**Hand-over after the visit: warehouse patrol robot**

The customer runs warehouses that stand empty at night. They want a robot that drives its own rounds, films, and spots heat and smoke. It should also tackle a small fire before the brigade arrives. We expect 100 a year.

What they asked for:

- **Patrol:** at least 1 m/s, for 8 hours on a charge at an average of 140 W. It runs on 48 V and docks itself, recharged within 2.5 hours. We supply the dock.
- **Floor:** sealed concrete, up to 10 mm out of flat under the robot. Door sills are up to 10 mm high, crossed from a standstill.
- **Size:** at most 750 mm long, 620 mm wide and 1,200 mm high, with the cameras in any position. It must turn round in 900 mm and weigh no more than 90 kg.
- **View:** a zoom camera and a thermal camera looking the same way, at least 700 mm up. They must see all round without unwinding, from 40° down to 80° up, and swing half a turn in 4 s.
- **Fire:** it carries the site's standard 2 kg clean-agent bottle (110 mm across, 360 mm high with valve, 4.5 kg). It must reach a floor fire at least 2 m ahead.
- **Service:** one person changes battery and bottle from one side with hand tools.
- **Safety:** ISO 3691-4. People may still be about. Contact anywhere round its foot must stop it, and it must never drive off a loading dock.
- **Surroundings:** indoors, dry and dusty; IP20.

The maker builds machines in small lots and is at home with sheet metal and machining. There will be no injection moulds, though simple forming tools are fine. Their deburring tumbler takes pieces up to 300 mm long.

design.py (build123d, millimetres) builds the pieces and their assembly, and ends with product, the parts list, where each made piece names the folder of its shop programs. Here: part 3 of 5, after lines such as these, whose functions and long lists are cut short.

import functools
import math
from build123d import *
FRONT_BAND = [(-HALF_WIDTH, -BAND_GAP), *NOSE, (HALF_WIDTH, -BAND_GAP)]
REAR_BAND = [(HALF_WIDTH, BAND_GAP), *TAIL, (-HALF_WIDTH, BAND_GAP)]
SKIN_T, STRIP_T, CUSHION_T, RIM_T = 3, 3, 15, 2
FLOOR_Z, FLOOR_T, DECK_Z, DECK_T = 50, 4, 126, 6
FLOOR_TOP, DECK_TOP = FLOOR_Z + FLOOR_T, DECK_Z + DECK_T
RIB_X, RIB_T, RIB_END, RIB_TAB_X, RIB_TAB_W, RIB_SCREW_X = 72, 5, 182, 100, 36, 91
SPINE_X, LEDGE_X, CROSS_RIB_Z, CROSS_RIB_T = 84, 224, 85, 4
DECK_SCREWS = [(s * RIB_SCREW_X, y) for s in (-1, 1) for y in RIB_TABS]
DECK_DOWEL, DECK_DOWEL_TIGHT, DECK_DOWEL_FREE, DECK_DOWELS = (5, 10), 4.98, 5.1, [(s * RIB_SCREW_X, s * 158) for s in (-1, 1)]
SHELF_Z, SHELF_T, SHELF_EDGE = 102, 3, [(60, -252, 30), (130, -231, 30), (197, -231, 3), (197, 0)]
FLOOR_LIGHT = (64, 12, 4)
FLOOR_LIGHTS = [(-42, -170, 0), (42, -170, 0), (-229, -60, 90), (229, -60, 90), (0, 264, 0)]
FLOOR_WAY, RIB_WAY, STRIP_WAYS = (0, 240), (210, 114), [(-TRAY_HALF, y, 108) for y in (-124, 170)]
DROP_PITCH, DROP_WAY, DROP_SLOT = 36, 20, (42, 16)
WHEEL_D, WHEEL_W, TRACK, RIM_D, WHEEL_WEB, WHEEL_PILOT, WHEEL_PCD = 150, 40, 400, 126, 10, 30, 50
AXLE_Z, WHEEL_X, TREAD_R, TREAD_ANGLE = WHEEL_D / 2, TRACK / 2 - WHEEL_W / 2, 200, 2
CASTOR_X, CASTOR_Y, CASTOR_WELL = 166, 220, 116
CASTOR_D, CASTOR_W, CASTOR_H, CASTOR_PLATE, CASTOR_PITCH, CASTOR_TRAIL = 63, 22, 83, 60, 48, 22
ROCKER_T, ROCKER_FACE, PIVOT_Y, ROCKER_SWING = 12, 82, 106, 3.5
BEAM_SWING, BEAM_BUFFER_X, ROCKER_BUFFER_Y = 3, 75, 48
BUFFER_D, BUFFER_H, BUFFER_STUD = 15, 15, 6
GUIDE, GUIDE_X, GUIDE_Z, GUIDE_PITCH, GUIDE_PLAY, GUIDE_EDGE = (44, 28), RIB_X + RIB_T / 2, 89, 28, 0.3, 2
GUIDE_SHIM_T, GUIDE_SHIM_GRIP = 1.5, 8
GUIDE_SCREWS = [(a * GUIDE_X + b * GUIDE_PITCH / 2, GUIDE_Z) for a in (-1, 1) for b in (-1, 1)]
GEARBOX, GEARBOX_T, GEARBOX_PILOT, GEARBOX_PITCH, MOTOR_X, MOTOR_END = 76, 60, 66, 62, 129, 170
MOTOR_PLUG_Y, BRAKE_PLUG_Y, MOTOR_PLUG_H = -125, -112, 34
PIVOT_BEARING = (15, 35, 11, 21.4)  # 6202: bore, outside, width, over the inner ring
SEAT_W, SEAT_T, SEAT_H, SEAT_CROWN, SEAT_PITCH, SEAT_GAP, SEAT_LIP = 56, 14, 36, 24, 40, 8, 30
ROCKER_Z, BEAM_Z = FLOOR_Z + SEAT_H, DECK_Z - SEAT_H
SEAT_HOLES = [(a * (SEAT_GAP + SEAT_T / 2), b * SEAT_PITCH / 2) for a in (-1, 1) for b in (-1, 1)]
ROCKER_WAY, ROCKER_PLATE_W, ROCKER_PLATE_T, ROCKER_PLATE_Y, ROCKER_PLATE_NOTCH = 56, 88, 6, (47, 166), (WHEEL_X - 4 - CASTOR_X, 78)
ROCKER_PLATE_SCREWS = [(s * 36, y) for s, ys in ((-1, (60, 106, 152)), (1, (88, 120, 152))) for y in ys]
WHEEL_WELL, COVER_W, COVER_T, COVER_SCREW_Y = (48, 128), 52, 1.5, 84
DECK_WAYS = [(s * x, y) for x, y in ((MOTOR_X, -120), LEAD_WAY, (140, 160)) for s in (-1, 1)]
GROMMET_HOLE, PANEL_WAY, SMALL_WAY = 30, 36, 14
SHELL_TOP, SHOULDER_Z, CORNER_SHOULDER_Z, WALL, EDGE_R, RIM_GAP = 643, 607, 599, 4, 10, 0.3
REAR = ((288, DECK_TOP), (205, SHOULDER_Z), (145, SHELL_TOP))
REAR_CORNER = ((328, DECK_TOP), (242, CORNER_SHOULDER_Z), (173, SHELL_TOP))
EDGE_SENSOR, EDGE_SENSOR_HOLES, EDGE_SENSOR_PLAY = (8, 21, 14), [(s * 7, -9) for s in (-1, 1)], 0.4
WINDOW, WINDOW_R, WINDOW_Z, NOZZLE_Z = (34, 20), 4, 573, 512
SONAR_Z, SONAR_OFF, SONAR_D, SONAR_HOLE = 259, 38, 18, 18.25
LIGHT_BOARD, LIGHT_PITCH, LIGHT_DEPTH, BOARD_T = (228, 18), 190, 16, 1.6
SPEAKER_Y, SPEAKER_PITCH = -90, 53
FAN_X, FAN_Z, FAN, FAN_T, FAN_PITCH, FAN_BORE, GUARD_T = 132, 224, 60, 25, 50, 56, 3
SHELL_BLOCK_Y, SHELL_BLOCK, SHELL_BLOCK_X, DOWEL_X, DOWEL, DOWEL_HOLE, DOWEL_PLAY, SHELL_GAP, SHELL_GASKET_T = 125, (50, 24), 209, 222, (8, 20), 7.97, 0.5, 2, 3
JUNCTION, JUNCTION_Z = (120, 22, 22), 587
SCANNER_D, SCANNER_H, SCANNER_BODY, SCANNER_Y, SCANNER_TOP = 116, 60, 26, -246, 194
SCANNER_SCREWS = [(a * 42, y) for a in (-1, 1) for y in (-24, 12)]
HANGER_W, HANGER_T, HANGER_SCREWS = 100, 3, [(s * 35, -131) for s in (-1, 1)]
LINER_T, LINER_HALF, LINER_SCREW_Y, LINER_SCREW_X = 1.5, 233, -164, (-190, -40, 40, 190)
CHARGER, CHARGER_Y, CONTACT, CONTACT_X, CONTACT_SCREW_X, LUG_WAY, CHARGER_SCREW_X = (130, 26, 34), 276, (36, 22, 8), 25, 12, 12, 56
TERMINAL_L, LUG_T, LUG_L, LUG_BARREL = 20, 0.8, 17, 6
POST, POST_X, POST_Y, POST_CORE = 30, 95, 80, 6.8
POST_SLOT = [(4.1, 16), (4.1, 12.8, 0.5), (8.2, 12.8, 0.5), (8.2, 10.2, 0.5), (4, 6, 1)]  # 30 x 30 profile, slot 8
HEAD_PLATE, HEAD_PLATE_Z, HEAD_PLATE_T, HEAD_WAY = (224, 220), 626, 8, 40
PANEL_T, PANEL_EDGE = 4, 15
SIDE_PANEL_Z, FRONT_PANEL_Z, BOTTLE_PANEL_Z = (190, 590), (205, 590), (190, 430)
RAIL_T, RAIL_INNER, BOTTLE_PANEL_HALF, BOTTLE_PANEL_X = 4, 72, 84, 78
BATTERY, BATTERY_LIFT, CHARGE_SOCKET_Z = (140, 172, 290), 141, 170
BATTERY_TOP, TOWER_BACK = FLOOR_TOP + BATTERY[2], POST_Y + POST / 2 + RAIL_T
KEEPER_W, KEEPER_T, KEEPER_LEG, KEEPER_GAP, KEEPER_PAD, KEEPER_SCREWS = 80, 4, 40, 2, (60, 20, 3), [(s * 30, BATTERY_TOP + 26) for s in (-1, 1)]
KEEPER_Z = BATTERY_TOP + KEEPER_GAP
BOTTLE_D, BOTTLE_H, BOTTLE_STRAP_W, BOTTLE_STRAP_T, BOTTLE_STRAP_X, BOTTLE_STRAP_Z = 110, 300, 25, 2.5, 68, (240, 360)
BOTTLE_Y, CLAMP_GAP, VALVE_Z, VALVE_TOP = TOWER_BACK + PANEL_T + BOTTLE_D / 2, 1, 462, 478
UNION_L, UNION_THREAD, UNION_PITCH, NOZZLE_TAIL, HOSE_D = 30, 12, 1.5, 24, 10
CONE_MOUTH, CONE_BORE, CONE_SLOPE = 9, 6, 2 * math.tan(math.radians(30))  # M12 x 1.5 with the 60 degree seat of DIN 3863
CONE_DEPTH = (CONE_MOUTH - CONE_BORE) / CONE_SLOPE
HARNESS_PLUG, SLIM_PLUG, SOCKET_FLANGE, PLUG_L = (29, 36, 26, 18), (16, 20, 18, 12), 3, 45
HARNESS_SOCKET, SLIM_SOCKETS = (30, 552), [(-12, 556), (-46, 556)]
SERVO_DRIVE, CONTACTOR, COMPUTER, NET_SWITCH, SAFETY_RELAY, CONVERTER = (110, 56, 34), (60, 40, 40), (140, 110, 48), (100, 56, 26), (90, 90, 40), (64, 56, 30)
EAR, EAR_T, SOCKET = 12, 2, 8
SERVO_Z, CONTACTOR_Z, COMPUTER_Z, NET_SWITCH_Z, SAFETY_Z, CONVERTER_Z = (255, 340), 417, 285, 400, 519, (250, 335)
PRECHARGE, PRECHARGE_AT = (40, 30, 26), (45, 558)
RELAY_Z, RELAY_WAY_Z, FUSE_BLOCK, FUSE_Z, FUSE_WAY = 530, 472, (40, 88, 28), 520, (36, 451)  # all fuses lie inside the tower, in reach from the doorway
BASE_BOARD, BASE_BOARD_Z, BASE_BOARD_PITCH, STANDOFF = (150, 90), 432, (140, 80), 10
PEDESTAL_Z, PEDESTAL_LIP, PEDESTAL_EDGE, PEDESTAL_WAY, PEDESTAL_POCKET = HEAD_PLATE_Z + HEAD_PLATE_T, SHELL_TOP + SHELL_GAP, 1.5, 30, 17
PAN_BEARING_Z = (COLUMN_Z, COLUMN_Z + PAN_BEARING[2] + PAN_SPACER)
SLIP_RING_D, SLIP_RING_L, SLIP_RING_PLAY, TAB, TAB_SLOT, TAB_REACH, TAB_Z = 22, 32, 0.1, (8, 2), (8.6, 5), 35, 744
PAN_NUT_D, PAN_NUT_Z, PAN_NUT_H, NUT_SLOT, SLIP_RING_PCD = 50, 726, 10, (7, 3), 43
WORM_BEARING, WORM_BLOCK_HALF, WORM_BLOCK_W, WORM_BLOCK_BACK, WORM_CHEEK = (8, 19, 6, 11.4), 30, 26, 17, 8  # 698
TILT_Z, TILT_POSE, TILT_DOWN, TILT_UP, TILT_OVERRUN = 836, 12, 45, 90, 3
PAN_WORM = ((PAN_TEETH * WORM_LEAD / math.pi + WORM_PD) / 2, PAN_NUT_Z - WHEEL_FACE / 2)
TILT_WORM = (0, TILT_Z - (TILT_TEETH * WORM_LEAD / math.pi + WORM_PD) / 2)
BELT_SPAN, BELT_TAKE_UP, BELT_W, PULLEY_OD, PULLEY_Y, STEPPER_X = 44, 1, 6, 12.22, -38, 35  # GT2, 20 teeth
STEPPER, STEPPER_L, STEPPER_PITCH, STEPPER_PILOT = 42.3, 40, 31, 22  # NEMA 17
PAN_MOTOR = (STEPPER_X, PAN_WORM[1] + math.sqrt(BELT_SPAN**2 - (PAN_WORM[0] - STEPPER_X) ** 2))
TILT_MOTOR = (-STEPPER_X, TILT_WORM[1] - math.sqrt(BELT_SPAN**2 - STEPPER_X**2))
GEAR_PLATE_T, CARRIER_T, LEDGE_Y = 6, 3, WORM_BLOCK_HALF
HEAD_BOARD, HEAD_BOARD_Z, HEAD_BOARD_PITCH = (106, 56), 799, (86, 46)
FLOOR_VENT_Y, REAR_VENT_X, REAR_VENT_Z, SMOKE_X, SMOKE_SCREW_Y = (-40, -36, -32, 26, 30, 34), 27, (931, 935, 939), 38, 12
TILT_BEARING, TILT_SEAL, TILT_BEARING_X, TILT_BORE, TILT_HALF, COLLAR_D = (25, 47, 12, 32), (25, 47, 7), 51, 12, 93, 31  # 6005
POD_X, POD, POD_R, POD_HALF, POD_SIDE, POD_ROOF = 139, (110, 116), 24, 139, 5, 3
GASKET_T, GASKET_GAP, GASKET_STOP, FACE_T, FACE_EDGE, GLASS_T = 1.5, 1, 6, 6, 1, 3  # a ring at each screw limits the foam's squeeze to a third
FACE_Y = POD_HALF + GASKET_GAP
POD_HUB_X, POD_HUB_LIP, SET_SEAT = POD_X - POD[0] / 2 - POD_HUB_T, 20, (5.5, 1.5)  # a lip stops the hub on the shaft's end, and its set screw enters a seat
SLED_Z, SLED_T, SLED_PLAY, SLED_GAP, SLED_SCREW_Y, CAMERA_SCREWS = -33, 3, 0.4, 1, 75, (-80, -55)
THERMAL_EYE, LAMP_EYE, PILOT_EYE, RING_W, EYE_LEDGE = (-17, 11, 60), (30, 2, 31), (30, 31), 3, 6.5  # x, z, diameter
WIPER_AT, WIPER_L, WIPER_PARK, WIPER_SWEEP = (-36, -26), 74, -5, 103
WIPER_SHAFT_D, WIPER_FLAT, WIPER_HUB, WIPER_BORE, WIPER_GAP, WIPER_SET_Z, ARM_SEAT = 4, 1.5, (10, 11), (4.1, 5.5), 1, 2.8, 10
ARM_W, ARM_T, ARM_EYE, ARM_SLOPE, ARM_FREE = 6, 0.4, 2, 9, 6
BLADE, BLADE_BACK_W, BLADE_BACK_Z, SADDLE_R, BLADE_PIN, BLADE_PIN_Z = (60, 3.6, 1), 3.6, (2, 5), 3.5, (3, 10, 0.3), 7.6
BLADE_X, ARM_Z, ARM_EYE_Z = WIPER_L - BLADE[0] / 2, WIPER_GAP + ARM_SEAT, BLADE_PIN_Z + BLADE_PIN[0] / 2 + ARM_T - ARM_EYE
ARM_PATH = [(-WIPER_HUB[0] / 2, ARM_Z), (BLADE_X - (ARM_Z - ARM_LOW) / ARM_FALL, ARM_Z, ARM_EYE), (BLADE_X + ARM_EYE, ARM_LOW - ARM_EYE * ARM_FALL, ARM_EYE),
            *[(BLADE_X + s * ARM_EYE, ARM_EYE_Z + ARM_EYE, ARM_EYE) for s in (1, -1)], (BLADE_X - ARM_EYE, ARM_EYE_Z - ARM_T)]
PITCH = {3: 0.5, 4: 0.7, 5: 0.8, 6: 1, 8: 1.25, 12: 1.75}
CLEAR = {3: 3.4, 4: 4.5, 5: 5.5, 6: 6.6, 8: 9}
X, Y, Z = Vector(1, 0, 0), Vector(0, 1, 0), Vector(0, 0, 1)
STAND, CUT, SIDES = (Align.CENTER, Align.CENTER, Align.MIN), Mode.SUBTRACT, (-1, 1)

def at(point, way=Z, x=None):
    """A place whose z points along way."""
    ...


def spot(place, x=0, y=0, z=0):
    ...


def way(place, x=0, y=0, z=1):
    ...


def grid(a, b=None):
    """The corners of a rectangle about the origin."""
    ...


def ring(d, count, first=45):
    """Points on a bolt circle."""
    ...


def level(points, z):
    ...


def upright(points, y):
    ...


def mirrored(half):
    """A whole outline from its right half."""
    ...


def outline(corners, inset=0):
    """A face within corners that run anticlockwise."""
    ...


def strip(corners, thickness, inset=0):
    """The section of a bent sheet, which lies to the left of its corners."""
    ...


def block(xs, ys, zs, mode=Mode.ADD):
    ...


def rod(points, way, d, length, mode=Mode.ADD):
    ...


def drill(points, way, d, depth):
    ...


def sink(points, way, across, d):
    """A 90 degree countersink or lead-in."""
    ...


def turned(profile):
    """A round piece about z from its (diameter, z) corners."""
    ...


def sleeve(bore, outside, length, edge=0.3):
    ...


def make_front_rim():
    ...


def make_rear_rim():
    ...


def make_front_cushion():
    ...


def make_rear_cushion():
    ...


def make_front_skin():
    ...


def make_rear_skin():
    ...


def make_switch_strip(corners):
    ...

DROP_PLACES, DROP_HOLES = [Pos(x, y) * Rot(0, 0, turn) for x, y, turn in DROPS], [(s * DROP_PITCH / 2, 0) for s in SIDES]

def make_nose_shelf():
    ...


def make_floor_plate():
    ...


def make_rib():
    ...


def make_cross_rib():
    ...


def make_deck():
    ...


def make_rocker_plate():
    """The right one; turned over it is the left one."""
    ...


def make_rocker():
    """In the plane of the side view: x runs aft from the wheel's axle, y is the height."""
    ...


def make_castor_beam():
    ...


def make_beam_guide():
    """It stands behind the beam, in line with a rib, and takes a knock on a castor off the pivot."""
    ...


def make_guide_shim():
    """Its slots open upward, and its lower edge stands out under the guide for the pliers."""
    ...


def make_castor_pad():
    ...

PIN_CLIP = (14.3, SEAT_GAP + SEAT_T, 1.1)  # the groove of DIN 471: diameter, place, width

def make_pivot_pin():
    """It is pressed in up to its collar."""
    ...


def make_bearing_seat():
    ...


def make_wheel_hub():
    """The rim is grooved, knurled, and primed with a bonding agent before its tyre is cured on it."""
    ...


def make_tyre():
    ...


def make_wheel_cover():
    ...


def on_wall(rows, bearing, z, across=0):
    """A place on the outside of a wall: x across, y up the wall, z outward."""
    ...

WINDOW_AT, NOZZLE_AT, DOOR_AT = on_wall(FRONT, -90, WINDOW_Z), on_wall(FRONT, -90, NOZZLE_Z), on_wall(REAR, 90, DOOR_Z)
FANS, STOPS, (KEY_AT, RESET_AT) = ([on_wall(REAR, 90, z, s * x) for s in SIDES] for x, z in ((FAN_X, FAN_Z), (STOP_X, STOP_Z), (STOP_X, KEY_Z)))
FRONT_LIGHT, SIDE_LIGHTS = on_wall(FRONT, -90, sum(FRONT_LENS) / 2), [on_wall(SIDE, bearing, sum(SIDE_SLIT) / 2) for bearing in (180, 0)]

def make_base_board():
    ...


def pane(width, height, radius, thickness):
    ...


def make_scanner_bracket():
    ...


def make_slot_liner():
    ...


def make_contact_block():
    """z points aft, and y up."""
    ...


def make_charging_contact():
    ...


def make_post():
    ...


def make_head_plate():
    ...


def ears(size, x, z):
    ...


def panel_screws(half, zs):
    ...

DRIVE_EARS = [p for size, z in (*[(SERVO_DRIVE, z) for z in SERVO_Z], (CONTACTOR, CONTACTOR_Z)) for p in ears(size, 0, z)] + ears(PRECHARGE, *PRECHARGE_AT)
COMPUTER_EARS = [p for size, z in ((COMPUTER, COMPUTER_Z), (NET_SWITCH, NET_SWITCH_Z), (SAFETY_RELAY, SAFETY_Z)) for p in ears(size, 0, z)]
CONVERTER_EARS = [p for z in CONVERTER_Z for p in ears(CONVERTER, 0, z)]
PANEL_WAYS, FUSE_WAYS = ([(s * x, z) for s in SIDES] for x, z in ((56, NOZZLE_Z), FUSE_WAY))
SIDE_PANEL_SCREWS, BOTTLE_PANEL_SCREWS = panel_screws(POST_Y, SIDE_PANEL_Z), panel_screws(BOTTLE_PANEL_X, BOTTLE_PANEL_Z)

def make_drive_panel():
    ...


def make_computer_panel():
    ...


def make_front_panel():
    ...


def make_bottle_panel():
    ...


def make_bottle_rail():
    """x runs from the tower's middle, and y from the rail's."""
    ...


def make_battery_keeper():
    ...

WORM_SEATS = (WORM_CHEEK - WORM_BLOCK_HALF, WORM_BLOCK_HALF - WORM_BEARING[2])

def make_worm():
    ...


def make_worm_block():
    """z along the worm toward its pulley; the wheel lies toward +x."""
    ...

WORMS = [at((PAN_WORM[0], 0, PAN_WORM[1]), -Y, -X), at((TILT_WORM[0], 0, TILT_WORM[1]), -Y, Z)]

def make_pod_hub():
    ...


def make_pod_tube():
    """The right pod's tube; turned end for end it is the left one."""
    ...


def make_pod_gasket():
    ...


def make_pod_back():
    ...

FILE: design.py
WIPER_HUB_PROFILE = [*sleeve(WIPER_BORE[0], *WIPER_HUB)[:5], (0, WIPER_HUB[1]), (0, WIPER_BORE[1]), WIPER_BORE, (WIPER_BORE[0], 0.3)]
ARM_SLOT = ARM_W + 0.2


def make_wiper_hub():
    d, top = WIPER_HUB
    with BuildPart() as hub:
        add(turned(WIPER_HUB_PROFILE))
        block((-d, d), (-ARM_SLOT / 2, ARM_SLOT / 2), (ARM_SEAT, top), CUT)
        drill([(0, 0, ARM_SEAT)], -Z, 3, ARM_SEAT)
        drill([(-d / 2, 0, WIPER_SET_Z)], X, 3, d / 2)
    return hub.part


def make_wiper_arm():
    with BuildPart() as arm:
        with BuildSketch(Plane.XZ):
            add(strip(ARM_PATH, ARM_T))
        extrude(amount=ARM_W / 2, both=True)
        drill([(0, 0, ARM_Z)], Z, 3.2, ARM_T)
    return arm.part


def make_blade_back():
    """A grooved spine for the blade, with a saddle for the arm's eye."""
    (length, height, thick), (low, high) = BLADE, BLADE_BACK_Z
    with BuildPart() as spine:
        block((-length / 2, length / 2), (-BLADE_BACK_W / 2, BLADE_BACK_W / 2), BLADE_BACK_Z)
        with BuildSketch(Plane.XZ):
            add(outline(mirrored([(SADDLE_R, low), (SADDLE_R, BLADE_PIN_Z + SADDLE_R, SADDLE_R)])))
        extrude(amount=BLADE_PIN[1] / 2, both=True)
        block((-SADDLE_R, SADDLE_R), (-ARM_W / 2 - 0.2, ARM_W / 2 + 0.2), (high, BLADE_PIN_Z + SADDLE_R), CUT)
        block((-length / 2, length / 2), (-thick / 2 - 0.05, thick / 2 + 0.05), (low, height), CUT)
        drill([(0, -BLADE_PIN[1] / 2, BLADE_PIN_Z)], Y, *BLADE_PIN[:2])
    return spine.part


def make_wiper_blade():
    with BuildPart() as blade:
        Box(*BLADE, align=(Align.CENTER, Align.MIN, Align.CENTER))
    return blade.part


# Standard parts

@functools.cache
def screw(kind, d, length):
    """ISO 4762 cap, ISO 7380 button, ISO 10642 countersunk, ISO 4026 set and pan-head tapping screws."""
    tip = [(0, -length), (0.8 * d, -length), (d, 0.1 * d - length)]
    if kind == "cap":
        head = {3: 5.5, 4: 7, 5: 8.5, 6: 10, 8: 13}[d]
        top, rest = d, [(d, 0), (head, 0), (head, 0.9 * d), (head - 0.2 * d, d)]
    elif kind == "button":
        head = {3: 5.7, 4: 7.6, 5: 9.5, 6: 10.5, 8: 14}[d]
        top, rest = 0.55 * d, [(d, 0), (head, 0), (head, 0.1 * d), (0.8 * head, 0.35 * d), (0.5 * head, 0.55 * d)]
    elif kind == "sunk":
        top, rest = 0, [(d, -0.62 * d), (2.24 * d, 0)]
    elif kind == "set":
        top, rest = 0, [(d, 0)]
    else:
        top, rest = 2.4, [(d, 0), (5.5, 0), (5.5, 1.3), (3.6, 2.4)]
    with BuildPart() as piece:
        add(turned([*tip, *rest, (0, top)]))
        with BuildSketch(Plane.XY.offset(top)):
            RegularPolygon({"cap": 0.4, "set": 0.25}.get(kind, 0.31) * d, 6, major_radius=False)
        extrude(amount=-0.4 * d, mode=CUT)
    return piece.part


def make_nut(d, flats, height):
    with BuildPart() as nut:
        with BuildSketch():
            RegularPolygon(flats / 2, 6, major_radius=False)
            Circle(d / 2, mode=CUT)
        extrude(amount=height)
    return nut.part


def make_lock_nut(d, flats, hexagon, height):
    with BuildPart() as nut:
        add(make_nut(d, flats, hexagon))
        add(turned([(d, hexagon), (flats - 0.4, hexagon), (flats - 1.4, height), (d, height)]))
    return nut.part


def make_bush(bore, outside, low, high):
    return turned([(bore, low), (outside, low), (outside, high), (bore, high)])


def make_dowel(d, length):
    return turned([(0, 0), (0.8 * d, 0), (d, 0.1 * d), (d, length - 0.1 * d), (0.8 * d, length), (0, length)])


def make_spring_pin(d, length, wall):
    with BuildPart() as pin:
        add(turned(sleeve(d - 2 * wall, d, length, wall / 3)))
        block((-wall / 2, wall / 2), (0, d), (0, length), CUT)
    return pin.part


def make_inner_ring(size):
    return turned(sleeve(size[0], size[3], size[2]))


def make_outer_ring(size):
    return turned(sleeve(size[3] + 0.2, size[1], size[2]))


def make_lip_seal(size):
    d, outside, w = size
    return turned([(d + 3, 0), (outside - 1, 0), (outside, 0.7), (outside, w), (outside - 4, w), (outside - 4, 2), (d + 4.5, 2), (d + 4.5, w - 0.5), (d + 3, w - 0.5), (d, 0.72 * w), (d + 3, 2)])


def make_circlip(groove, width, thickness):
    """DIN 471 for a shaft; DIN 472 for a bore, where width is negative."""
    with BuildPart() as clip:
        with BuildSketch():
            Circle(max(groove / 2, groove / 2 + width))
            Circle(min(groove / 2, groove / 2 + width), mode=CUT)
            Rectangle(4, groove, align=(Align.CENTER, Align.MAX), mode=CUT)
            with Locations(*[(s * 3.6, -math.sqrt((groove / 2 + width / 2) ** 2 - 3.6**2)) for s in SIDES]):
                Circle(0.6, mode=CUT)
        extrude(amount=thickness)
    return clip.part


def make_key(key):
    with BuildPart() as piece:
        with BuildSketch():
            SlotOverall(key[2], key[0])
        extrude(amount=key[1])
    return piece.part


def make_slot_nut():
    with BuildPart() as nut:
        block((-6, 6), (-10, 10), (-6.5, -2.2))
        block((-3.9, 3.9), (-10, 10), (-2.2, -0.6))
        drill([(0, 0, 0)], -Z, 5, 7)
        with Locations((0, 6.5, POST_SLOT[-1][1] - POST / 2 + 2.5)):  # the sprung ball presses on the slot's floor
            Sphere(2.5)
    return nut.part


def make_standoff(d, flats, length):
    with BuildPart() as post:
        with BuildSketch():
            RegularPolygon(flats / 2, 6, major_radius=False)
        extrude(amount=length)
        rod([(0, 0, 0)], -Z, d, 6)
        drill([(0, 0, length)], -Z, d, 7)
    return post.part


def make_ring_lug():
    with BuildPart() as lug:
        rod([(0, 0, 0)], Z, 8, LUG_T)
        block((-2, 2), (0, LUG_L / 2), (0, LUG_T))
        rod([(0, LUG_L, LUG_BARREL / 2 - 0.2)], -Y, LUG_BARREL, 10)
        drill([(0, 0, 0)], Z, 4.3, LUG_T)
    return lug.part


def make_buffer():
    return turned([(0, -BUFFER_STUD), (4, -BUFFER_STUD), (4, 0), (BUFFER_D, 0), (BUFFER_D, BUFFER_H), (0, BUFFER_H)])


def make_cable_bush(hole, panel):
    return turned([(hole - 3, 1.5), (hole + 4, 1.5), (hole + 4, 0), (hole, 0), (hole, -panel), (hole + 1.4, -panel), (hole - 1, -panel - 2), (hole - 3, -panel - 2)])


def make_grommet(hole, panel):
    """The panel lies under z = 0."""
    bore = hole / 2 - 2
    with BuildPart() as grommet:
        with Locations((0, 0, 1), (0, 0, -panel - 1)):
            Cylinder(hole / 2 + 2, 2)
        fillet(grommet.edges(), 0.8)
        rod([(0, 0, 0)], -Z, hole, panel)
        drill([(0, 0, 2)], -Z, 2 * bore, panel + 4)
        fillet(grommet.edges().filter_by(GeomType.CIRCLE).filter_by(lambda e: abs(e.radius - bore) < 0.01), 0.4)
    return grommet.part



CASTOR_AXLE = (-CASTOR_TRAIL, 0, CASTOR_D / 2 - CASTOR_H)


def make_castor_plate():
    with BuildPart() as plate:
        add(pane(CASTOR_PLATE, CASTOR_PLATE, 5, 2).moved(Pos(0, 0, -2)))
        drill(level(grid(CASTOR_PITCH), 0), -Z, 6.2, 2)
        add(turned([(0, -2), (29, -2), (37, -5.6), (8, -5.6), (8, -12.2), (11.6, -12.2), (7, -14), (0, -14)]))  # upper race and king pin
    return plate.part


def make_castor_fork():
    with BuildPart() as fork:
        with BuildSketch(Plane.XZ):
            add(outline([(20, -10), (-20, -10), *[(x - CASTOR_TRAIL, CASTOR_AXLE[2] - 8, 6) for x in (-10, 6)], (20, -18)]))
        extrude(amount=14.5, both=True)
        block((-40, 40), (-12.5, 12.5), (-CASTOR_H, -12), CUT)
        add(turned([(0, -10), (40, -10), (37, -5.8), (0, -5.8)]))  # lower race
        drill([(0, 0, 0)], -Z, 8.2, 13)
        rod([Vector(CASTOR_AXLE) - Y * 19], Y, 6, 38)
        for s in SIDES:
            rod([Vector(CASTOR_AXLE) + Y * s * 14.5], s * Y, 10, 4)
    return fork.part


def make_castor_wheel():
    w = CASTOR_W / 2
    half = [(14.8, 12.3), (14.8, 4), (33, 4), (33, w), (CASTOR_D - 5, w), (CASTOR_D, w - 3)]
    return turned([(6.2, 12.3), *half, *[(d, -z) for d, z in reversed(half)], (6.2, -12.3)])


GEARBOX_X = CASTOR_X - ROCKER_T / 2
GEARBOX_INPUT, OUTPUT_FACE = 50, WHEEL_X - GEARBOX_X


def make_gearbox():
    with BuildPart() as case:
        add(pane(GEARBOX, GEARBOX, 5, GEARBOX_T).moved(Pos(0, 0, -GEARBOX_T)))
        rod([(0, 0, 0)], Z, GEARBOX_PILOT - 0.04, ROCKER_T)
        block((0, GEARBOX_INPUT), (-30, 30), (MOTOR_X - GEARBOX_X - 30, MOTOR_X - GEARBOX_X + 30))
        drill([(0, 0, -20)], Z, 60.2, 40)
        drill(level(grid(GEARBOX_PITCH), 0), -Z, 6, 14)
    return case.part


def make_gearbox_output():
    with BuildPart() as flange:
        add(turned([(0, -19.9), (60, -19.9), (60, OUTPUT_FACE), (WHEEL_PILOT - 0.04, OUTPUT_FACE), (WHEEL_PILOT - 0.04, OUTPUT_FACE + 6), (0, OUTPUT_FACE + 6)]))
        drill(level(ring(WHEEL_PCD, 6, 0), OUTPUT_FACE), -Z, 6, 14)
    return flange.part

def make_wheel_motor():
    length = MOTOR_END - GEARBOX_INPUT
    with BuildPart() as motor:
        add(pane(60, 60, 4, 10))  # flange
        add(pane(58, 58, 12, length - 22))  # stator and brake
        rod([(0, 0, 0)], Z, 54, length)  # encoder
        for y, d in ((MOTOR_PLUG_Y, 14), (BRAKE_PLUG_Y, 8)):
            rod([(0, 0, -y - GEARBOX_INPUT)], Y, d, MOTOR_PLUG_H)
    return motor.part


def make_cased_unit(size):
    w, h, deep = size
    with BuildPart() as unit:
        block((-15, 15), (-h / 2 - EAR, h / 2 + EAR), (0, EAR_T))
        add(pane(w, h, 3, deep))
        with Locations((0, 0, deep)):
            with GridLocations(8, 0, int(w / 8) - 1, 1):
                Box(3, h, 6, mode=CUT)
        block((-w / 2 - SOCKET, w / 2 + SOCKET), (3 - h / 2, h / 2 - 3), (5, 19))
        drill(level(ears(size, 0, 0), 0), Z, CLEAR[4], EAR_T)
    return unit.part


def make_battery():
    with BuildPart() as pack:
        add(pane(*BATTERY[:2], 6, BATTERY[2]))
        block((25, 60), (-75, -45), (BATTERY[2], BATTERY[2] + SOCKET))  # power socket
        block((-55, -35), (-70, -50), (BATTERY[2], BATTERY[2] + SOCKET))  # CAN socket
        block((-66, 66), (0, BATTERY[1] / 2 + 6), (CHARGE_SOCKET_Z - FLOOR_TOP - 10, CHARGE_SOCKET_Z - FLOOR_TOP + 10))  # charging socket
        with BuildSketch(Plane.YZ):  # handle
            add(strip([(-48, BATTERY[2]), (-48, BATTERY[2] + 24, 8), (48, BATTERY[2] + 24, 8), (48, BATTERY[2])], 5))
        extrude(amount=10, both=True)
    return pack.part


def make_bottle():
    d = BOTTLE_D
    return turned([(0, 0), (d - 8, 0), (d, 5), (d, BOTTLE_H - 45), (d - 10, BOTTLE_H - 26), (d - 36, BOTTLE_H - 10), (32, BOTTLE_H), (32, BOTTLE_H + 12), (0, BOTTLE_H + 12)])


def make_bottle_valve():
    middle, top = VALVE_Z - DECK_TOP, VALVE_TOP - DECK_TOP
    mouth = top + UNION_THREAD + 1
    with BuildPart() as valve:
        block((-16, 16), (-16, 16), (BOTTLE_H + 12, top))
        rod([(0, 0, top)], Z, 12, UNION_THREAD + 1)  # outlet
        add(turned([(0, top), (CONE_BORE, top), (CONE_BORE, mouth - CONE_DEPTH), (CONE_MOUTH, mouth), (0, mouth)]), mode=CUT)
        rod([(0, 0, middle)], -X, 30, 52)  # coil
        rod([(0, 0, middle)], Y, 26, 28)  # gauge
    return valve.part


def make_hose_union():
    with BuildPart() as union:
        add(make_nut(12, 17, UNION_THREAD + 1))
        add(make_bush(5, 14, UNION_THREAD + 1, UNION_L))  # ferrule
        add(turned([(5, UNION_THREAD - 2), *[(CONE_MOUTH + k * CONE_SLOPE, UNION_THREAD + k) for k in (-2, 1)], (5, UNION_THREAD + 1)]))  # sealing cone
    return union.part


def make_harness_socket(size):
    """The panel lies under z = 0."""
    (d, collar, *_), end = size, SOCKET_FLANGE + 11
    return turned([(0, -16), (d, -16), (d, 0), (collar, 0), (collar, SOCKET_FLANGE), (d, SOCKET_FLANGE), (d, end), (0, end)])


def make_harness_plug(size):
    d, collar, body, end = size
    return turned([(d, 0), (collar, 0), (collar, 16), (body, 16), (body, PLUG_L - 12), (end, PLUG_L), (0, PLUG_L), (0, 12), (d, 12)])


def make_scanner():
    with BuildPart() as scanner:
        add(turned([(0, 0), (SCANNER_D, 0), (SCANNER_D, SCANNER_BODY), (SCANNER_D - 2, SCANNER_BODY), (SCANNER_D - 8, SCANNER_H), (0, SCANNER_H)]))
        drill(level(SCANNER_SCREWS, 0), Z, 5, 9)
    return scanner.part


def make_drop_sensor():
    with BuildPart() as sensor:
        add(pane(DROP_PITCH + 8, 14, 3, 3))
        add(pane(26, 14, 2, 20))
        drill(level(DROP_HOLES, 0), Z, CLEAR[3], 3)
    return sensor.part


EDGE_SENSOR_THREADS = [(-EDGE_SENSOR[0] / 2, *p) for p in EDGE_SENSOR_HOLES]


def make_edge_sensor():
    w, h, deep = EDGE_SENSOR
    with BuildPart() as sensor:
        add(pane(w, h, 1, deep).moved(Pos(0, 0, -deep)))
        drill(EDGE_SENSOR_THREADS, X, 3, w)
    return sensor.part


def make_sonar():
    return turned([(0, -22), (SONAR_D, -22), (SONAR_D, 0), (23, 0), (22, 1.5), (16, 1.5), (16, 1), (0, 1)])


def make_front_camera():
    with BuildPart() as camera:
        add(pane(WINDOW[0] + 16, 26, 3, 3).moved(Pos(0, 0, -3)))
        add(pane(28, 24, 2, 10).moved(Pos(0, 0, -10)))
        rod([(0, 0, 0)], Z, 14, 11)
        drill([(s * (WINDOW[0] / 2 + 4), 0, 0) for s in SIDES], -Z, CLEAR[3], 3)
    return camera.part


def make_fan_frame():
    with BuildPart() as frame:
        add(pane(FAN, FAN, 4, FAN_T))
        drill([(0, 0, 0)], Z, FAN_BORE + 1, FAN_T)
        rod([(0, 0, 0)], Z, 31, 3)
        block((-FAN / 2 + 1, FAN / 2 - 1), (-2, 2), (0, 3))
        drill(level(grid(FAN_PITCH), 0), Z, 4.3, FAN_T)
    return frame.part


def make_fan_rotor():
    with BuildPart() as rotor:
        rod([(0, 0, 3.1)], Z, 31, FAN_T - 4)
        with Locations(*[Rot(0, 0, k * 360 / 7) * Pos(20, 0, 13.5) * Rot(50, 0, 0) for k in range(7)]):
            Box(13, 18, 1)
    return rotor.part


def make_fan_guard():
    with BuildPart() as guard:
        with BuildSketch():
            RectangleRounded(FAN, FAN, 4)
            with GridLocations(0, 7, 1, 6):
                Rectangle(40, 4.5, mode=CUT)
        extrude(amount=GUARD_T)
        drill(level(grid(FAN_PITCH), 0), Z, CLEAR[4], GUARD_T)
    return guard.part


def make_smoke_detector():
    with BuildPart() as detector:
        add(turned([(0, 0), (36, 0), (36, 8), (30, 8), (30, 20), (34, 20), (34, 23), (0, 23)]))
        drill([(0, s * SMOKE_SCREW_Y, 0) for s in SIDES], Z, 3, 7)
    return detector.part


def make_sounder():
    with BuildPart() as sounder:
        add(pane(66, 66, 6, 4))
        add(turned([(0, 4), (60, 4), (44, 18), (44, 30), (0, 30)]))
        sink([(0, 0, 0)], Z, 54, 36)
        drill(level(grid(SPEAKER_PITCH), 0), Z, 3, 4)
    return sounder.part


def make_button_body():
    return turned([(0, -13), (22, -13), (22, 0), (29.5, 0), (29.5, 10), (27.5, 11), (18.2, 11), (18.2, 5), (0, 5)])


def make_button_head():
    return turned([(0, 10), (18, 10), (18, 20), (40, 20), (40, 30), (34, 36), (20, 39), (0, 39)])


def make_button_contacts():
    with BuildPart() as contacts:
        block((-14, 14), (-14, 14), (-19, -13))
        block((-10, 10), (-19, 19), (-47, -19))
    return contacts.part


def make_key_switch():
    with BuildPart() as switch:
        add(turned([(0, -40), (20, -40), (20, -13), (22, -13), (22, 0), (28, 0), (26, 5), (0, 5)]))
        block((-1, 1), (-5, 5), (-2, 5), CUT)
    return switch.part


def make_reset_button():
    return turned([(0, -40), (20, -40), (20, -13), (22, -13), (22, 0), (28, 0), (26, 5), (20, 5), (20, 4), (0, 4)])


def make_stepper():
    with BuildPart() as motor:
        block((-STEPPER / 2, STEPPER / 2), (-STEPPER / 2, STEPPER / 2), (-STEPPER_L, 0))
        chamfer(motor.edges().filter_by(Axis.Z), 4.5)
        rod([(0, 0, 0)], Z, STEPPER_PILOT, 2)
        drill([(0, 0, 2)], -Z, 5.2, 9)
        drill(level(grid(STEPPER_PITCH), 0), -Z, 3, 4.5)
    return motor.part


def make_stepper_shaft():
    with BuildPart() as shaft:
        rod([(0, 0, -6.9)], Z, 5, 30.9)
        block((2, 3), (-3, 3), (6, 24), CUT)
    return shaft.part


def make_pulley(bore):
    with BuildPart() as pulley:
        add(turned([(bore, 0), (16, 0), (16, 8), (PULLEY_OD, 8), (PULLEY_OD, 15), (16, 15), (16, 16), (bore, 16)]))
        with Locations((0, 0, 11.5)):
            with PolarLocations(PULLEY_OD / 2, 20, 9):
                Box(1.5, 1.2, 7, mode=CUT)
        drill([(0, 0, 3.5)], X, 3, 9)
    return pulley.part


def make_belt():
    with BuildPart() as belt:
        with BuildSketch():
            SlotCenterToCenter(BELT_SPAN, PULLEY_OD + 1.3)
            SlotCenterToCenter(BELT_SPAN, PULLEY_OD + 0.02, mode=CUT)
        extrude(amount=BELT_W / 2, both=True)
    return belt.part


SLIP_RING_Z, ROTOR_TOP = PAN_NUT_Z + PAN_NUT_H, TAB_Z + 6


def make_slip_ring():
    with BuildPart() as stator:
        add(turned([(0, -SLIP_RING_L), (SLIP_RING_D, -SLIP_RING_L), (SLIP_RING_D, 0), (PAN_NUT_D, 0), (PAN_NUT_D, 3), (12.2, 3), (12.2, -20), (0, -20)]))
        drill(level(ring(SLIP_RING_PCD, 3, 30), 0), Z, CLEAR[3], 3)
    return stator.part


def make_slip_ring_rotor():
    tab = TAB_Z - SLIP_RING_Z
    with BuildPart() as rotor:
        rod([(0, 0, -19.9)], Z, 12, ROTOR_TOP - SLIP_RING_Z + 19.9)
        block((-TAB[0] / 2, TAB[0] / 2), (0, TAB_REACH), (tab - TAB[1] / 2, tab + TAB[1] / 2))  # driving tab
    return rotor.part


def make_home_sensor():
    with BuildPart() as sensor:
        rod([(0, 0, 0)], Z, 5, 26)
    return sensor.part


def make_probe():
    return turned([(0, -7), (10, -7), (10, 0), (15, 0), (15, 10), (12, 10), (12, 17), (15, 17), (15, 28), (11, 31), (0, 31)])


def camera(body, lens_at, lens_d, x):
    with BuildPart() as unit:
        block(*body)
        rod([(lens_at[0], 1 - POD_HALF, lens_at[1])], Y, lens_d, POD_HALF - 60)
        drill([(x, y, SLED_Z + SLED_T) for y in CAMERA_SCREWS], Z, 3, 6)
    return unit.part


def make_zoom_camera():
    return camera(((-27, 27), (-120, -35), (SLED_Z + SLED_T, 28)), (0, 0), 50, 0)


def make_thermal_camera():
    return camera(((THERMAL_EYE[0] - 22, THERMAL_EYE[0] + 22), (-90, -45), (SLED_Z + SLED_T, 33)), THERMAL_EYE, 46, THERMAL_EYE[0])


def make_illuminator():
    return camera(((LAMP_EYE[0] - 13, LAMP_EYE[0] + 13), (-88, -45), (SLED_Z + SLED_T, 16)), LAMP_EYE, 24, LAMP_EYE[0])


def make_pilot_lamp():
    return turned([(0, -16), (8, -16), (8, 0), (12, 0), (11, 1.2), (6, 2), (0, 2)])


def make_wiper_motor():
    bore = WIPER_SHAFT_D + 0.1
    return turned([(0, -42), (16, -42), (16, 0), (8, 0), (8, FACE_T), (bore, FACE_T), (bore, -5), (0, -5)])


def make_wiper_shaft():
    end = FACE_T + WIPER_GAP + WIPER_BORE[1]
    with BuildPart() as shaft:
        add(make_bush(0, WIPER_SHAFT_D, -4.9, end))
        block((-WIPER_SHAFT_D, -WIPER_FLAT), (-WIPER_SHAFT_D, WIPER_SHAFT_D), (FACE_T + WIPER_GAP, end), CUT)
    return shaft.part


# Where things stand

ROCKERS, BEAM_AT = [at((s * CASTOR_X, 0, 0), X, Y) for s in SIDES], at((0, -CASTOR_Y, 0), -Y, X)
PIVOTS = [*[at((s * CASTOR_X, PIVOT_Y, ROCKER_Z), X, Y) for s in SIDES], at((0, -CASTOR_Y, BEAM_Z), Y, X)]
SEATS = [p * at((0, 0, k * SEAT_GAP), k * Z, k * X) for p in PIVOTS for k in SIDES]
GUIDE_SEATS = [at((s * GUIDE_X, -RIB_END - CROSS_RIB_T, GUIDE_Z), -Y, X) for s in SIDES]
CASTORS = [Pos(s * CASTOR_X, y, CASTOR_H) * Rot(0, 0, -90) for y in (CASTOR_Y, -CASTOR_Y) for s in SIDES]
GEARBOXES, WHEELS = ([at((s * x, 0, AXLE_Z), s * X, -Y) for s in SIDES] for x in (GEARBOX_X, WHEEL_X))
BUFFERS = [*[Pos(s * CASTOR_X, PIVOT_Y + k * ROCKER_BUFFER_Y, FLOOR_Z) for s in SIDES for k in SIDES], *[at((s * BEAM_BUFFER_X, -CASTOR_Y, DECK_Z), -Z) for s in SIDES]]
POSTS = grid(2 * POST_X, 2 * POST_Y)
COMPUTER_SIDE, DRIVE_SIDE = (at((s * (POST_X + POST / 2), 0, 0), s * X, s * Y) for s in SIDES)
FRONT_SIDE, BOTTLE_SIDE = (at((0, s * (POST_Y + POST / 2), 0), s * Y, -s * X) for s in SIDES)
BOTTLE_PANEL_AT = BOTTLE_SIDE * Pos(0, 0, RAIL_T)
RELAY_SIDE, FUSE_SIDE = at(spot(DRIVE_SIDE, 0, RELAY_Z, PANEL_T), -X, Z), at(spot(COMPUTER_SIDE, 0, FUSE_Z, PANEL_T), X, Z)  # on the panels' outer faces, looking inward
PANEL_NUTS = [side * Pos(*p) for side, half, zs in ((COMPUTER_SIDE, POST_Y, SIDE_PANEL_Z), (DRIVE_SIDE, POST_Y, SIDE_PANEL_Z), (FRONT_SIDE, POST_X, FRONT_PANEL_Z), (BOTTLE_SIDE, POST_X, BOTTLE_PANEL_Z)) for p in panel_screws(half, zs)]
EARS = [side * Pos(*p, PANEL_T + EAR_T) for side, points in ((COMPUTER_SIDE, COMPUTER_EARS), (DRIVE_SIDE, DRIVE_EARS), (FRONT_SIDE, CONVERTER_EARS), (RELAY_SIDE, ears(CONTACTOR, 0, 0)), (FUSE_SIDE, ears(FUSE_BLOCK, 0, 0))) for p in points]
DROP_SENSORS = [p * at((0, 0, DECK_Z), -Z, X) for p in DROP_PLACES]
SCANNER_AT = at((0, SCANNER_Y, SCANNER_TOP), -Z, X)
CARRIER_AT, GEAR_PLATE_AT = at((0, LEDGE_Y + CARRIER_T, 0), -Y, X), at((0, -LEDGE_Y, 0), -Y, X)
BASE_BOARD_AT, HEAD_BOARD_AT = FRONT_SIDE * Pos(0, BASE_BOARD_Z, PANEL_T + STANDOFF), at((0, LEDGE_Y + CARRIER_T + STANDOFF, HEAD_BOARD_Z), Y, -X)
STANDOFFS = [board * Pos(*p, -STANDOFF) for board, pitch in ((BASE_BOARD_AT, BASE_BOARD_PITCH), (HEAD_BOARD_AT, HEAD_BOARD_PITCH)) for p in grid(*pitch)]
LIGHTS = [p * at((0, 0, -LIGHT_DEPTH - BOARD_T), Z, Y) for p in (FRONT_LIGHT, *SIDE_LIGHTS)]
SHELL_BLOCKS = [Pos(a * SHELL_BLOCK_X, b * SHELL_BLOCK_Y, DECK_TOP) * Rot(0, 0, 90 - 90 * a) for a, b in grid(2)]
HOLDER_AT = WINDOW_AT * Pos(0, 0, -WALL - 12.05)
JUNCTION_AT = on_wall(REAR, 90, JUNCTION_Z) * Pos(0, 0, -WALL - JUNCTION[2] - 0.05)
SHELL_SOCKET, HEAD_SOCKET, CAMERA_SOCKET = (FRONT_SIDE * at((*p, 0), -Z, X) for p in (HARNESS_SOCKET, *SLIM_SOCKETS))
UNIONS = [NOZZLE_AT * at((0, 0, UNION_THREAD - NOZZLE_TAIL), -Z, X), Pos(0, BOTTLE_Y, VALVE_TOP + 1)]
FAN_FRAMES = [FANS[0] * Pos(0, 0, -WALL - FAN_T), FANS[1] * at((0, 0, -WALL), -Z, X)]  # one blows in, the other out
CHARGER_AT = at((0, CHARGER_Y, DECK_TOP + CHARGER[2] / 2), Y, -X)
TERMINALS = [CHARGER_AT * at((s * CONTACT_X, 0, CHARGER[1] / 2 + 1 - CONTACT[2]), -Z, -X) for s in SIDES]
PULLEYS = [at((x, PULLEY_Y, z), -Y, X) for x, z in (PAN_MOTOR, TILT_MOTOR, PAN_WORM, TILT_WORM)]
BELTS = [at(((a[0] + b[0]) / 2, PULLEY_Y - 11.5, (a[1] + b[1]) / 2), -Y, (b[0] - a[0], 0, b[1] - a[1])) for a, b in ((PAN_MOTOR, PAN_WORM), (TILT_MOTOR, TILT_WORM))]
TILT_AT = Pos(0, 0, TILT_Z) * Rot(-TILT_POSE, 0, 0)
SHAFT_AT, PODS = TILT_AT * at((0, 0, 0), X, Z), [TILT_AT * Pos(s * POD_X, 0, 0) for s in SIDES]
POD_HUBS = [TILT_AT * at((s * POD_HUB_X, 0, 0), s * X, Z) for s in SIDES]
FACES, BACKS = ([pod * at((0, s * FACE_Y, 0), s * Y, X) for pod in PODS] for s in SIDES)
WIPER = FACES[1] * Pos(*WIPER_AT) * Rot(0, 0, WIPER_PARK)
WIPER_HUB_AT, BLADE_AT = WIPER * Pos(0, 0, FACE_T + WIPER_GAP), WIPER * Pos(BLADE_X, 0, FACE_T)
RADIO, RADIO_X = (46, 44, 22), -26

# Sockets on the maker's boards, about their middles
BASE_SOCKETS = {"supply": (-56, -36), "bus": (-36, -36), "floor": (7, -36), "fans": (32, -36),
                "head": (-54, 36), "sonar": (-34, 36), "lights": (-9, 36), "sounder": (14, 36), "valve": (34, 36), "safety": (54, 36)}
HEAD_SOCKETS = {"pan motor": (-29, -19), "supply": (-5, -19), "motor rail": (7, -19), "tilt motor": (29, -19),
                "pan home": (-30, 22), "right pod": (-15, 22), "left pod": (-7, 22), "radio": (1, 22), "probe": (11, 22), "tilt home": (30, 22)}
LIGHT_PADS_X = 106


def lead(d, *corners, body="chassis", finish="black rubber"):
    """A cable through corners, rounded to 3.4 diameters. A name among them is the body that carries what follows."""
    stops = []
    for corner in corners:
        if isinstance(corner, str):
            body = corner
        else:
            stops.append((body, Vector(corner)))
    ways = [(b[1] - a[1]).normalized() for a, b in zip(stops, stops[1:])]
    through = [(*stops[0], ways[0])]
    for (owner, corner), a, b in zip(stops[1:], ways, ways[1:]):
        reach = 3.4 * d * math.tan(math.radians(a.get_angle(b)) / 2)
        through += [(owner, corner - a * reach, a), (owner, corner + b * reach, b)]
    through.append((*stops[-1], ways[-1]))
    kept = [p for p, q in zip(through, [None, *through]) if q is None or (p[1] - q[1]).length > 0.5]
    return {"d": d, "finish": finish, "through": [[owner, list(p), list(w)] for owner, p, w in kept]}


def plug(side, size, z, end, up=0, x=0, out=30):
    """The way out of a cased unit's socket: its mouth, and a corner in front of it."""
    return [spot(side, x + end * (size[0] / 2 + SOCKET + reach), z + up, PANEL_T + 12) for reach in (0, out)]


def fuse_way(across, up, out):
    """The way out of the fuse block's socket, down to a grommet and out through the computer panel."""
    mouth, low = FUSE_Z - FUSE_BLOCK[0] / 2 - SOCKET, FUSE_WAY[1] + up
    return [spot(COMPUTER_SIDE, across, *p) for p in ((mouth, -12), (low, -12), (low, out))]


def base_plug(name, out=30):
    return [spot(BASE_BOARD_AT, *BASE_SOCKETS[name], BOARD_T + reach) for reach in (0, out)]


def head_plug(name, out=16):
    return [spot(HEAD_BOARD_AT, *HEAD_SOCKETS[name], BOARD_T + reach) for reach in (0, out)]


def tail(place, depth, out=18, x=0, y=0):
    """The way out of the back of something in the shell."""
    return [spot(place, x, y, -depth - reach) for reach in (0, out)]


def socket_back(socket, x, y, out=24):
    """The way out of the back of a harness socket."""
    return tail(socket, 16, out, x, y)


def plug_tail(socket, out):
    """The way out of the plug on a harness socket."""
    return [spot(socket, z=SOCKET_FLANGE + PLUG_L + reach) for reach in (0, out)]


def junction(side, up, out=40):
    """The way out of one end of the shell's junction block."""
    return [spot(JUNCTION_AT, -side * (JUNCTION[0] / 2 + reach), up, JUNCTION[2] / 2) for reach in (0, out)]


def down_corner(side, across, low):
    """From the junction block down the inside of one of the shell's rear corners."""
    return [spot(on_wall(REAR_CORNER, 90 - 45 * side, z, across), z=-14) for z in (570, low)]


def copies(name, first, last=None):
    return [f"{name}-{k}" for k in (range(first, last + 1) if last else range(1, first + 1))]


def made(name, material, finish, **more):
    return {name: {"folder": name.lower().replace(" ", "_"), "material": material, "finish": finish, **more}}


def bought(what, grams, finish, material="aluminium", **more):
    return {"bought": what, "grams": grams, "finish": finish, "material": material, **more}


def threads(points, way, d, depth, male=False, pitch=None):
    return [{"male": male, "d": d, "pitch": pitch or PITCH[d], "from": list(p), "to": list(Vector(p) + way * depth)} for p in points]


def socket_threads(d, pitch):
    """A panel socket's two: for its nut, and for its plug."""
    return threads([(0, 0, -0.5)], -Z, d, 15.5, True, pitch) + threads([(0, 0, SOCKET_FLANGE)], Z, d, 11, True, pitch)


def put(names, toward, travel, **more):
    return {"put": [names] if isinstance(names, str) else names, "from": list(toward), "travel": travel, **more}


def first(name):
    return {"put": [name]}


def group(name, *steps):
    return {"group": name, "steps": list(steps)}


def hinge(name, on, place, axis=None, **more):
    return {"name": name, "type": "hinge", "on": on, "moves": name, "at": spot(place), "axis": list(axis or way(place)), **more}


if __name__ == "__main__":
    rib, rocker, pad, pin, seat, post = make_rib(), make_rocker(), make_castor_pad(), make_pivot_pin(), make_bearing_seat(), make_post()
    worm, worm_block, pod_tube, pod_hub, gasket, pod_back = make_worm(), make_worm_block(), make_pod_tube(), make_pod_hub(), make_pod_gasket(), make_pod_back()

    def many(piece, places):
        return [place * piece for place in places]

    def screws(kind, d, length, points, toward):
        return many(screw(kind, d, length), [at(p, toward) for p in points])

    def on(places, points, z=0, toward=Z):
        return [place * at((*p, z), toward) for place in places for p in points]

    worm_bearings = [w * Pos(0, 0, z) for w in WORMS for z in (WORM_SEATS[0] - WORM_BEARING[2], WORM_SEATS[1])]
    pivot_bearings = [p * Pos(0, 0, SEAT_T - PIVOT_BEARING[2]) for p in SEATS]
    pan_bearings, tilt_bearings = [Pos(0, 0, z) for z in PAN_BEARING_Z], [at((s * TILT_BEARING_X, 0, TILT_Z), s * X) for s in SIDES]
    eyes = [FACES[1] * Pos(*eye[:2], FACE_T - GLASS_T) for eye in (THERMAL_EYE, LAMP_EYE)]

    assembly = Compound(children=[
        Pos(0, 0, FLOOR_Z) * make_floor_plate(),  # Floor plate-1
        *many(rib, [Rot(0, 0, 180), Location()]),  # Rib
        at((0, -RIB_END, 0), -Y, X) * make_cross_rib(),  # Cross rib-1
        *many(make_cable_bush(SMALL_WAY, FLOOR_T), [*[at((s * RIB_WAY[0], -RIB_END, RIB_WAY[1]), Y) for s in SIDES], Pos(*FLOOR_WAY, FLOOR_TOP)]),  # Cable bush
        Location() * make_front_rim(),  # Front rim-1
        Pos(0, 0, SHELF_Z) * make_nose_shelf(),  # Nose shelf-1
        Location() * make_rear_rim(),  # Rear rim-1
        *many(make_cable_bush(SMALL_WAY, RIM_T), [at(p, X) for p in STRIP_WAYS]),  # Rim bush
        Location() * make_front_cushion(),  # Front cushion-1
        Location() * make_rear_cushion(),  # Rear cushion-1
        Location() * make_switch_strip(FRONT_BAND),  # Front switch strip-1
        Location() * make_switch_strip(REAR_BAND),  # Rear switch strip-1
        Location() * make_front_skin(),  # Front skin-1
        Location() * make_rear_skin(),  # Rear skin-1
        *many(pane(*FLOOR_LIGHT[:2], 2, FLOOR_LIGHT[2]), [Pos(x, y, FLOOR_Z - FLOOR_LIGHT[2]) * Rot(0, 0, a) for x, y, a in FLOOR_LIGHTS]),  # Floor light
        Pos(0, 0, DECK_Z) * make_deck(),  # Deck-1
        *screws("button", 5, 12, level(DECK_SCREWS, DECK_TOP), Z),  # Deck screw
        *many(make_dowel(*DECK_DOWEL), [Pos(*p, DECK_Z - RIB_T) for p in DECK_DOWELS]),  # Deck dowel
        *many(make_grommet(GROMMET_HOLE, DECK_T), [Pos(*p, DECK_TOP) for p in DECK_WAYS]),  # Grommet
        *many(make_buffer(), BUFFERS),  # Buffer
        *many(make_rocker_plate(), [at((s * CASTOR_X, 0, FLOOR_Z - ROCKER_PLATE_T / 2), s * Z, s * X) for s in SIDES]),  # Rocker plate
        *screws("button", 4, 10, [(s * (CASTOR_X + x), y, FLOOR_Z - ROCKER_PLATE_T) for s in SIDES for x, y in ROCKER_PLATE_SCREWS], -Z),  # Rocker plate screw
        *many(rocker, ROCKERS),  # Rocker
        BEAM_AT * make_castor_beam(),  # Castor beam-1
        *many(make_guide_shim(), GUIDE_SEATS),  # Guide shim
        *many(make_beam_guide(), [p * Pos(0, 0, GUIDE_SHIM_T) for p in GUIDE_SEATS]),  # Beam guide
        *screws("button", 5, 20, upright(GUIDE_SCREWS, -RIB_END), Y),  # Guide screw
        *many(pad, CASTORS),  # Castor pad
        *many(pin, PIVOTS),  # Pivot pin
        *many(seat, SEATS),  # Bearing seat
        *many(make_inner_ring(PIVOT_BEARING), pivot_bearings),  # Pivot inner ring
        *many(make_outer_ring(PIVOT_BEARING), pivot_bearings),  # Pivot outer ring
        *many(make_circlip(PIN_CLIP[0], 2.2, 1), [p * Pos(0, 0, SEAT_T) for p in SEATS]),  # Pivot circlip
        *screws("button", 6, 16, [(s * CASTOR_X + a, PIVOT_Y + b, FLOOR_Z - ROCKER_PLATE_T) for s in SIDES for a, b in SEAT_HOLES], -Z),  # Seat screw
        *screws("sunk", 6, 20, [(b, a - CASTOR_Y, DECK_TOP) for a, b in SEAT_HOLES], Z),  # Beam seat screw
        *many(make_castor_plate(), CASTORS),  # Castor plate
        *many(make_castor_fork(), CASTORS),  # Castor fork
        *many(make_castor_wheel(), [p * at(CASTOR_AXLE, Y) for p in CASTORS]),  # Castor wheel
        *many(screw("cap", 6, 8), on(CASTORS, grid(CASTOR_PITCH), -2, -Z)),  # Castor screw
        *many(make_gearbox(), GEARBOXES),  # Gearbox
        *many(make_gearbox_output(), GEARBOXES),  # Gearbox output
        *many(make_wheel_motor(), [at((s * MOTOR_X, -GEARBOX_INPUT, AXLE_Z), -Y, X) for s in SIDES]),  # Wheel motor
        *many(screw("cap", 6, 25), on(GEARBOXES, grid(GEARBOX_PITCH), ROCKER_T)),  # Gearbox screw
        *many(make_wheel_hub(), WHEELS),  # Wheel hub
        *many(make_tyre(), WHEELS),  # Tyre
        *many(screw("cap", 6, 20), on(WHEELS, ring(WHEEL_PCD, 6, 0), WHEEL_WEB)),  # Wheel screw
        *many(make_wheel_cover(), [Pos(s * TRACK / 2, 0, DECK_TOP) for s in SIDES]),  # Wheel cover
        *screws("button", 4, 8, level(grid(TRACK, 2 * COVER_SCREW_Y), DECK_TOP + COVER_T), Z),  # Wheel cover screw
        *many(make_drop_sensor(), DROP_SENSORS),  # Drop sensor
        *many(screw("button", 3, 8), on(DROP_SENSORS, DROP_HOLES, 3)),  # Drop sensor screw
        Location() * make_scanner_bracket(),  # Scanner bracket-1
        *screws("button", 5, 10, level(HANGER_SCREWS, DECK_TOP + HANGER_T), Z),  # Scanner bracket screw

        SCANNER_AT * make_scanner(),  # Laser scanner-1
        *many(screw("button", 5, 10), on([SCANNER_AT], SCANNER_SCREWS, -HANGER_T, -Z)),  # Scanner screw
        Location() * make_slot_liner(),  # Slot liner-1
        *screws("button", 4, 8, [(x, LINER_SCREW_Y, DECK_TOP + LINER_T) for x in LINER_SCREW_X], Z),  # Liner screw
        Pos(0, 0, FLOOR_TOP) * make_battery(),  # Battery-1
        Location() * make_battery_keeper(),  # Battery keeper-1
        Pos(0, TOWER_BACK - KEEPER_LEG + KEEPER_PAD[1] / 2 + 2, KEEPER_Z - KEEPER_PAD[2]) * pane(*KEEPER_PAD[:2], 1, KEEPER_PAD[2]),  # Keeper pad-1
        *screws("button", 4, 8, upright(KEEPER_SCREWS, TOWER_BACK + PANEL_T), Y),  # Keeper screw
        CHARGER_AT * make_contact_block(),  # Contact block-1
        *many(make_charging_contact(), on([CHARGER_AT], [(s * CONTACT_X, 0) for s in SIDES], CHARGER[1] / 2 + 1 - CONTACT[2])),  # Charging contact
        *many(screw("cap", 4, 25), on([CHARGER_AT], [(s * CONTACT_X + k * CONTACT_SCREW_X, 0) for s in SIDES for k in SIDES], -CHARGER[1] / 2, -Z)),  # Contact screw
        *many(make_standoff(4, 7, TERMINAL_L), TERMINALS),  # Terminal post
        *many(make_ring_lug(), [p * Pos(0, 0, TERMINAL_L) for p in TERMINALS]),  # Ring lug
        *many(screw("button", 4, 6), [p * Pos(0, 0, TERMINAL_L + LUG_T) for p in TERMINALS]),  # Terminal screw
        *screws("cap", 5, 30, [(s * CHARGER_SCREW_X, CHARGER_Y, DECK_TOP + CHARGER[2] - 10) for s in SIDES], Z),  # Contact block screw
        *many(post, [Pos(*p, DECK_TOP) for p in POSTS]),  # Post
        *screws("button", 8, 20, level(POSTS, DECK_Z), -Z),  # Post screw
        Pos(0, 0, HEAD_PLATE_Z) * make_head_plate(),  # Head plate-1
        *screws("sunk", 8, 25, level(POSTS, PEDESTAL_Z), Z),  # Head plate screw
        *many(make_slot_nut(), PANEL_NUTS),  # Slot nut
        *many(screw("button", 5, 10), [p * Pos(0, 0, PANEL_T) for p in PANEL_NUTS]),  # Panel screw
        COMPUTER_SIDE * make_computer_panel(),  # Computer panel-1
        DRIVE_SIDE * make_drive_panel(),  # Drive panel-1
        FRONT_SIDE * make_front_panel(),  # Front panel-1
        *many(make_grommet(PANEL_WAY, PANEL_T), on([FRONT_SIDE], PANEL_WAYS, PANEL_T) + on([DRIVE_SIDE], [(0, RELAY_WAY_Z)], PANEL_T) + on([COMPUTER_SIDE], FUSE_WAYS, PANEL_T)),  # Panel grommet
        SHELL_SOCKET * make_harness_socket(HARNESS_PLUG),  # Harness socket-1
        SHELL_SOCKET * Pos(0, 0, -PANEL_T - 5) * make_nut(HARNESS_PLUG[0], 34, 5),  # Socket nut-1
        SHELL_SOCKET * Pos(0, 0, SOCKET_FLANGE) * make_harness_plug(HARNESS_PLUG),  # Harness plug-1
        *many(make_harness_socket(SLIM_PLUG), (HEAD_SOCKET, CAMERA_SOCKET)),  # Slim socket
        *many(make_nut(SLIM_PLUG[0], 20, 4), [p * Pos(0, 0, -PANEL_T - 4) for p in (HEAD_SOCKET, CAMERA_SOCKET)]),  # Slim socket nut
        *many(make_harness_plug(SLIM_PLUG), [p * Pos(0, 0, SOCKET_FLANGE) for p in (HEAD_SOCKET, CAMERA_SOCKET)]),  # Slim plug
        *many(make_bottle_rail(), [BOTTLE_SIDE * Pos(0, sum(BOTTLE_PANEL_Z) / 2) * Rot(0, 0, a) for a in (180, 0)]),  # Bottle rail
        BOTTLE_PANEL_AT * make_bottle_panel(),  # Bottle panel-1
        *many(screw("button", 4, 8), on([BOTTLE_PANEL_AT], BOTTLE_PANEL_SCREWS, PANEL_T)),  # Bottle panel screw
        COMPUTER_SIDE * Pos(0, COMPUTER_Z, PANEL_T) * make_cased_unit(COMPUTER),  # Computer-1
        COMPUTER_SIDE * Pos(0, NET_SWITCH_Z, PANEL_T) * make_cased_unit(NET_SWITCH),  # Network hub-1
        COMPUTER_SIDE * Pos(0, SAFETY_Z, PANEL_T) * make_cased_unit(SAFETY_RELAY),  # Safety relay-1
        *many(make_cased_unit(SERVO_DRIVE), [DRIVE_SIDE * Pos(0, z, PANEL_T) for z in SERVO_Z]),  # Servo drive
        DRIVE_SIDE * Pos(0, CONTACTOR_Z, PANEL_T) * make_cased_unit(CONTACTOR),  # Drive contactor-1
        DRIVE_SIDE * Pos(*PRECHARGE_AT, PANEL_T) * make_cased_unit(PRECHARGE),  # Precharge relay-1
        RELAY_SIDE * Pos(0, 0, PANEL_T) * make_cased_unit(CONTACTOR),  # Main relay-1
        FUSE_SIDE * Pos(0, 0, PANEL_T) * make_cased_unit(FUSE_BLOCK),  # Fuse block-1
        FRONT_SIDE * Pos(0, CONVERTER_Z[0], PANEL_T) * make_cased_unit(CONVERTER),  # Converter 24 V-1
        FRONT_SIDE * Pos(0, CONVERTER_Z[1], PANEL_T) * make_cased_unit(CONVERTER),  # Converter 12 V-1
        *many(screw("button", 4, 6), EARS),  # Unit screw
        *many(make_standoff(3, 5.5, STANDOFF), STANDOFFS),  # Standoff
        *many(screw("button", 3, 6), [p * Pos(0, 0, STANDOFF + BOARD_T) for p in STANDOFFS]),  # Board screw
        BASE_BOARD_AT * make_base_board(),  # Base board-1
        Pos(0, BOTTLE_Y, DECK_TOP) * make_bottle(),  # Extinguisher bottle-1
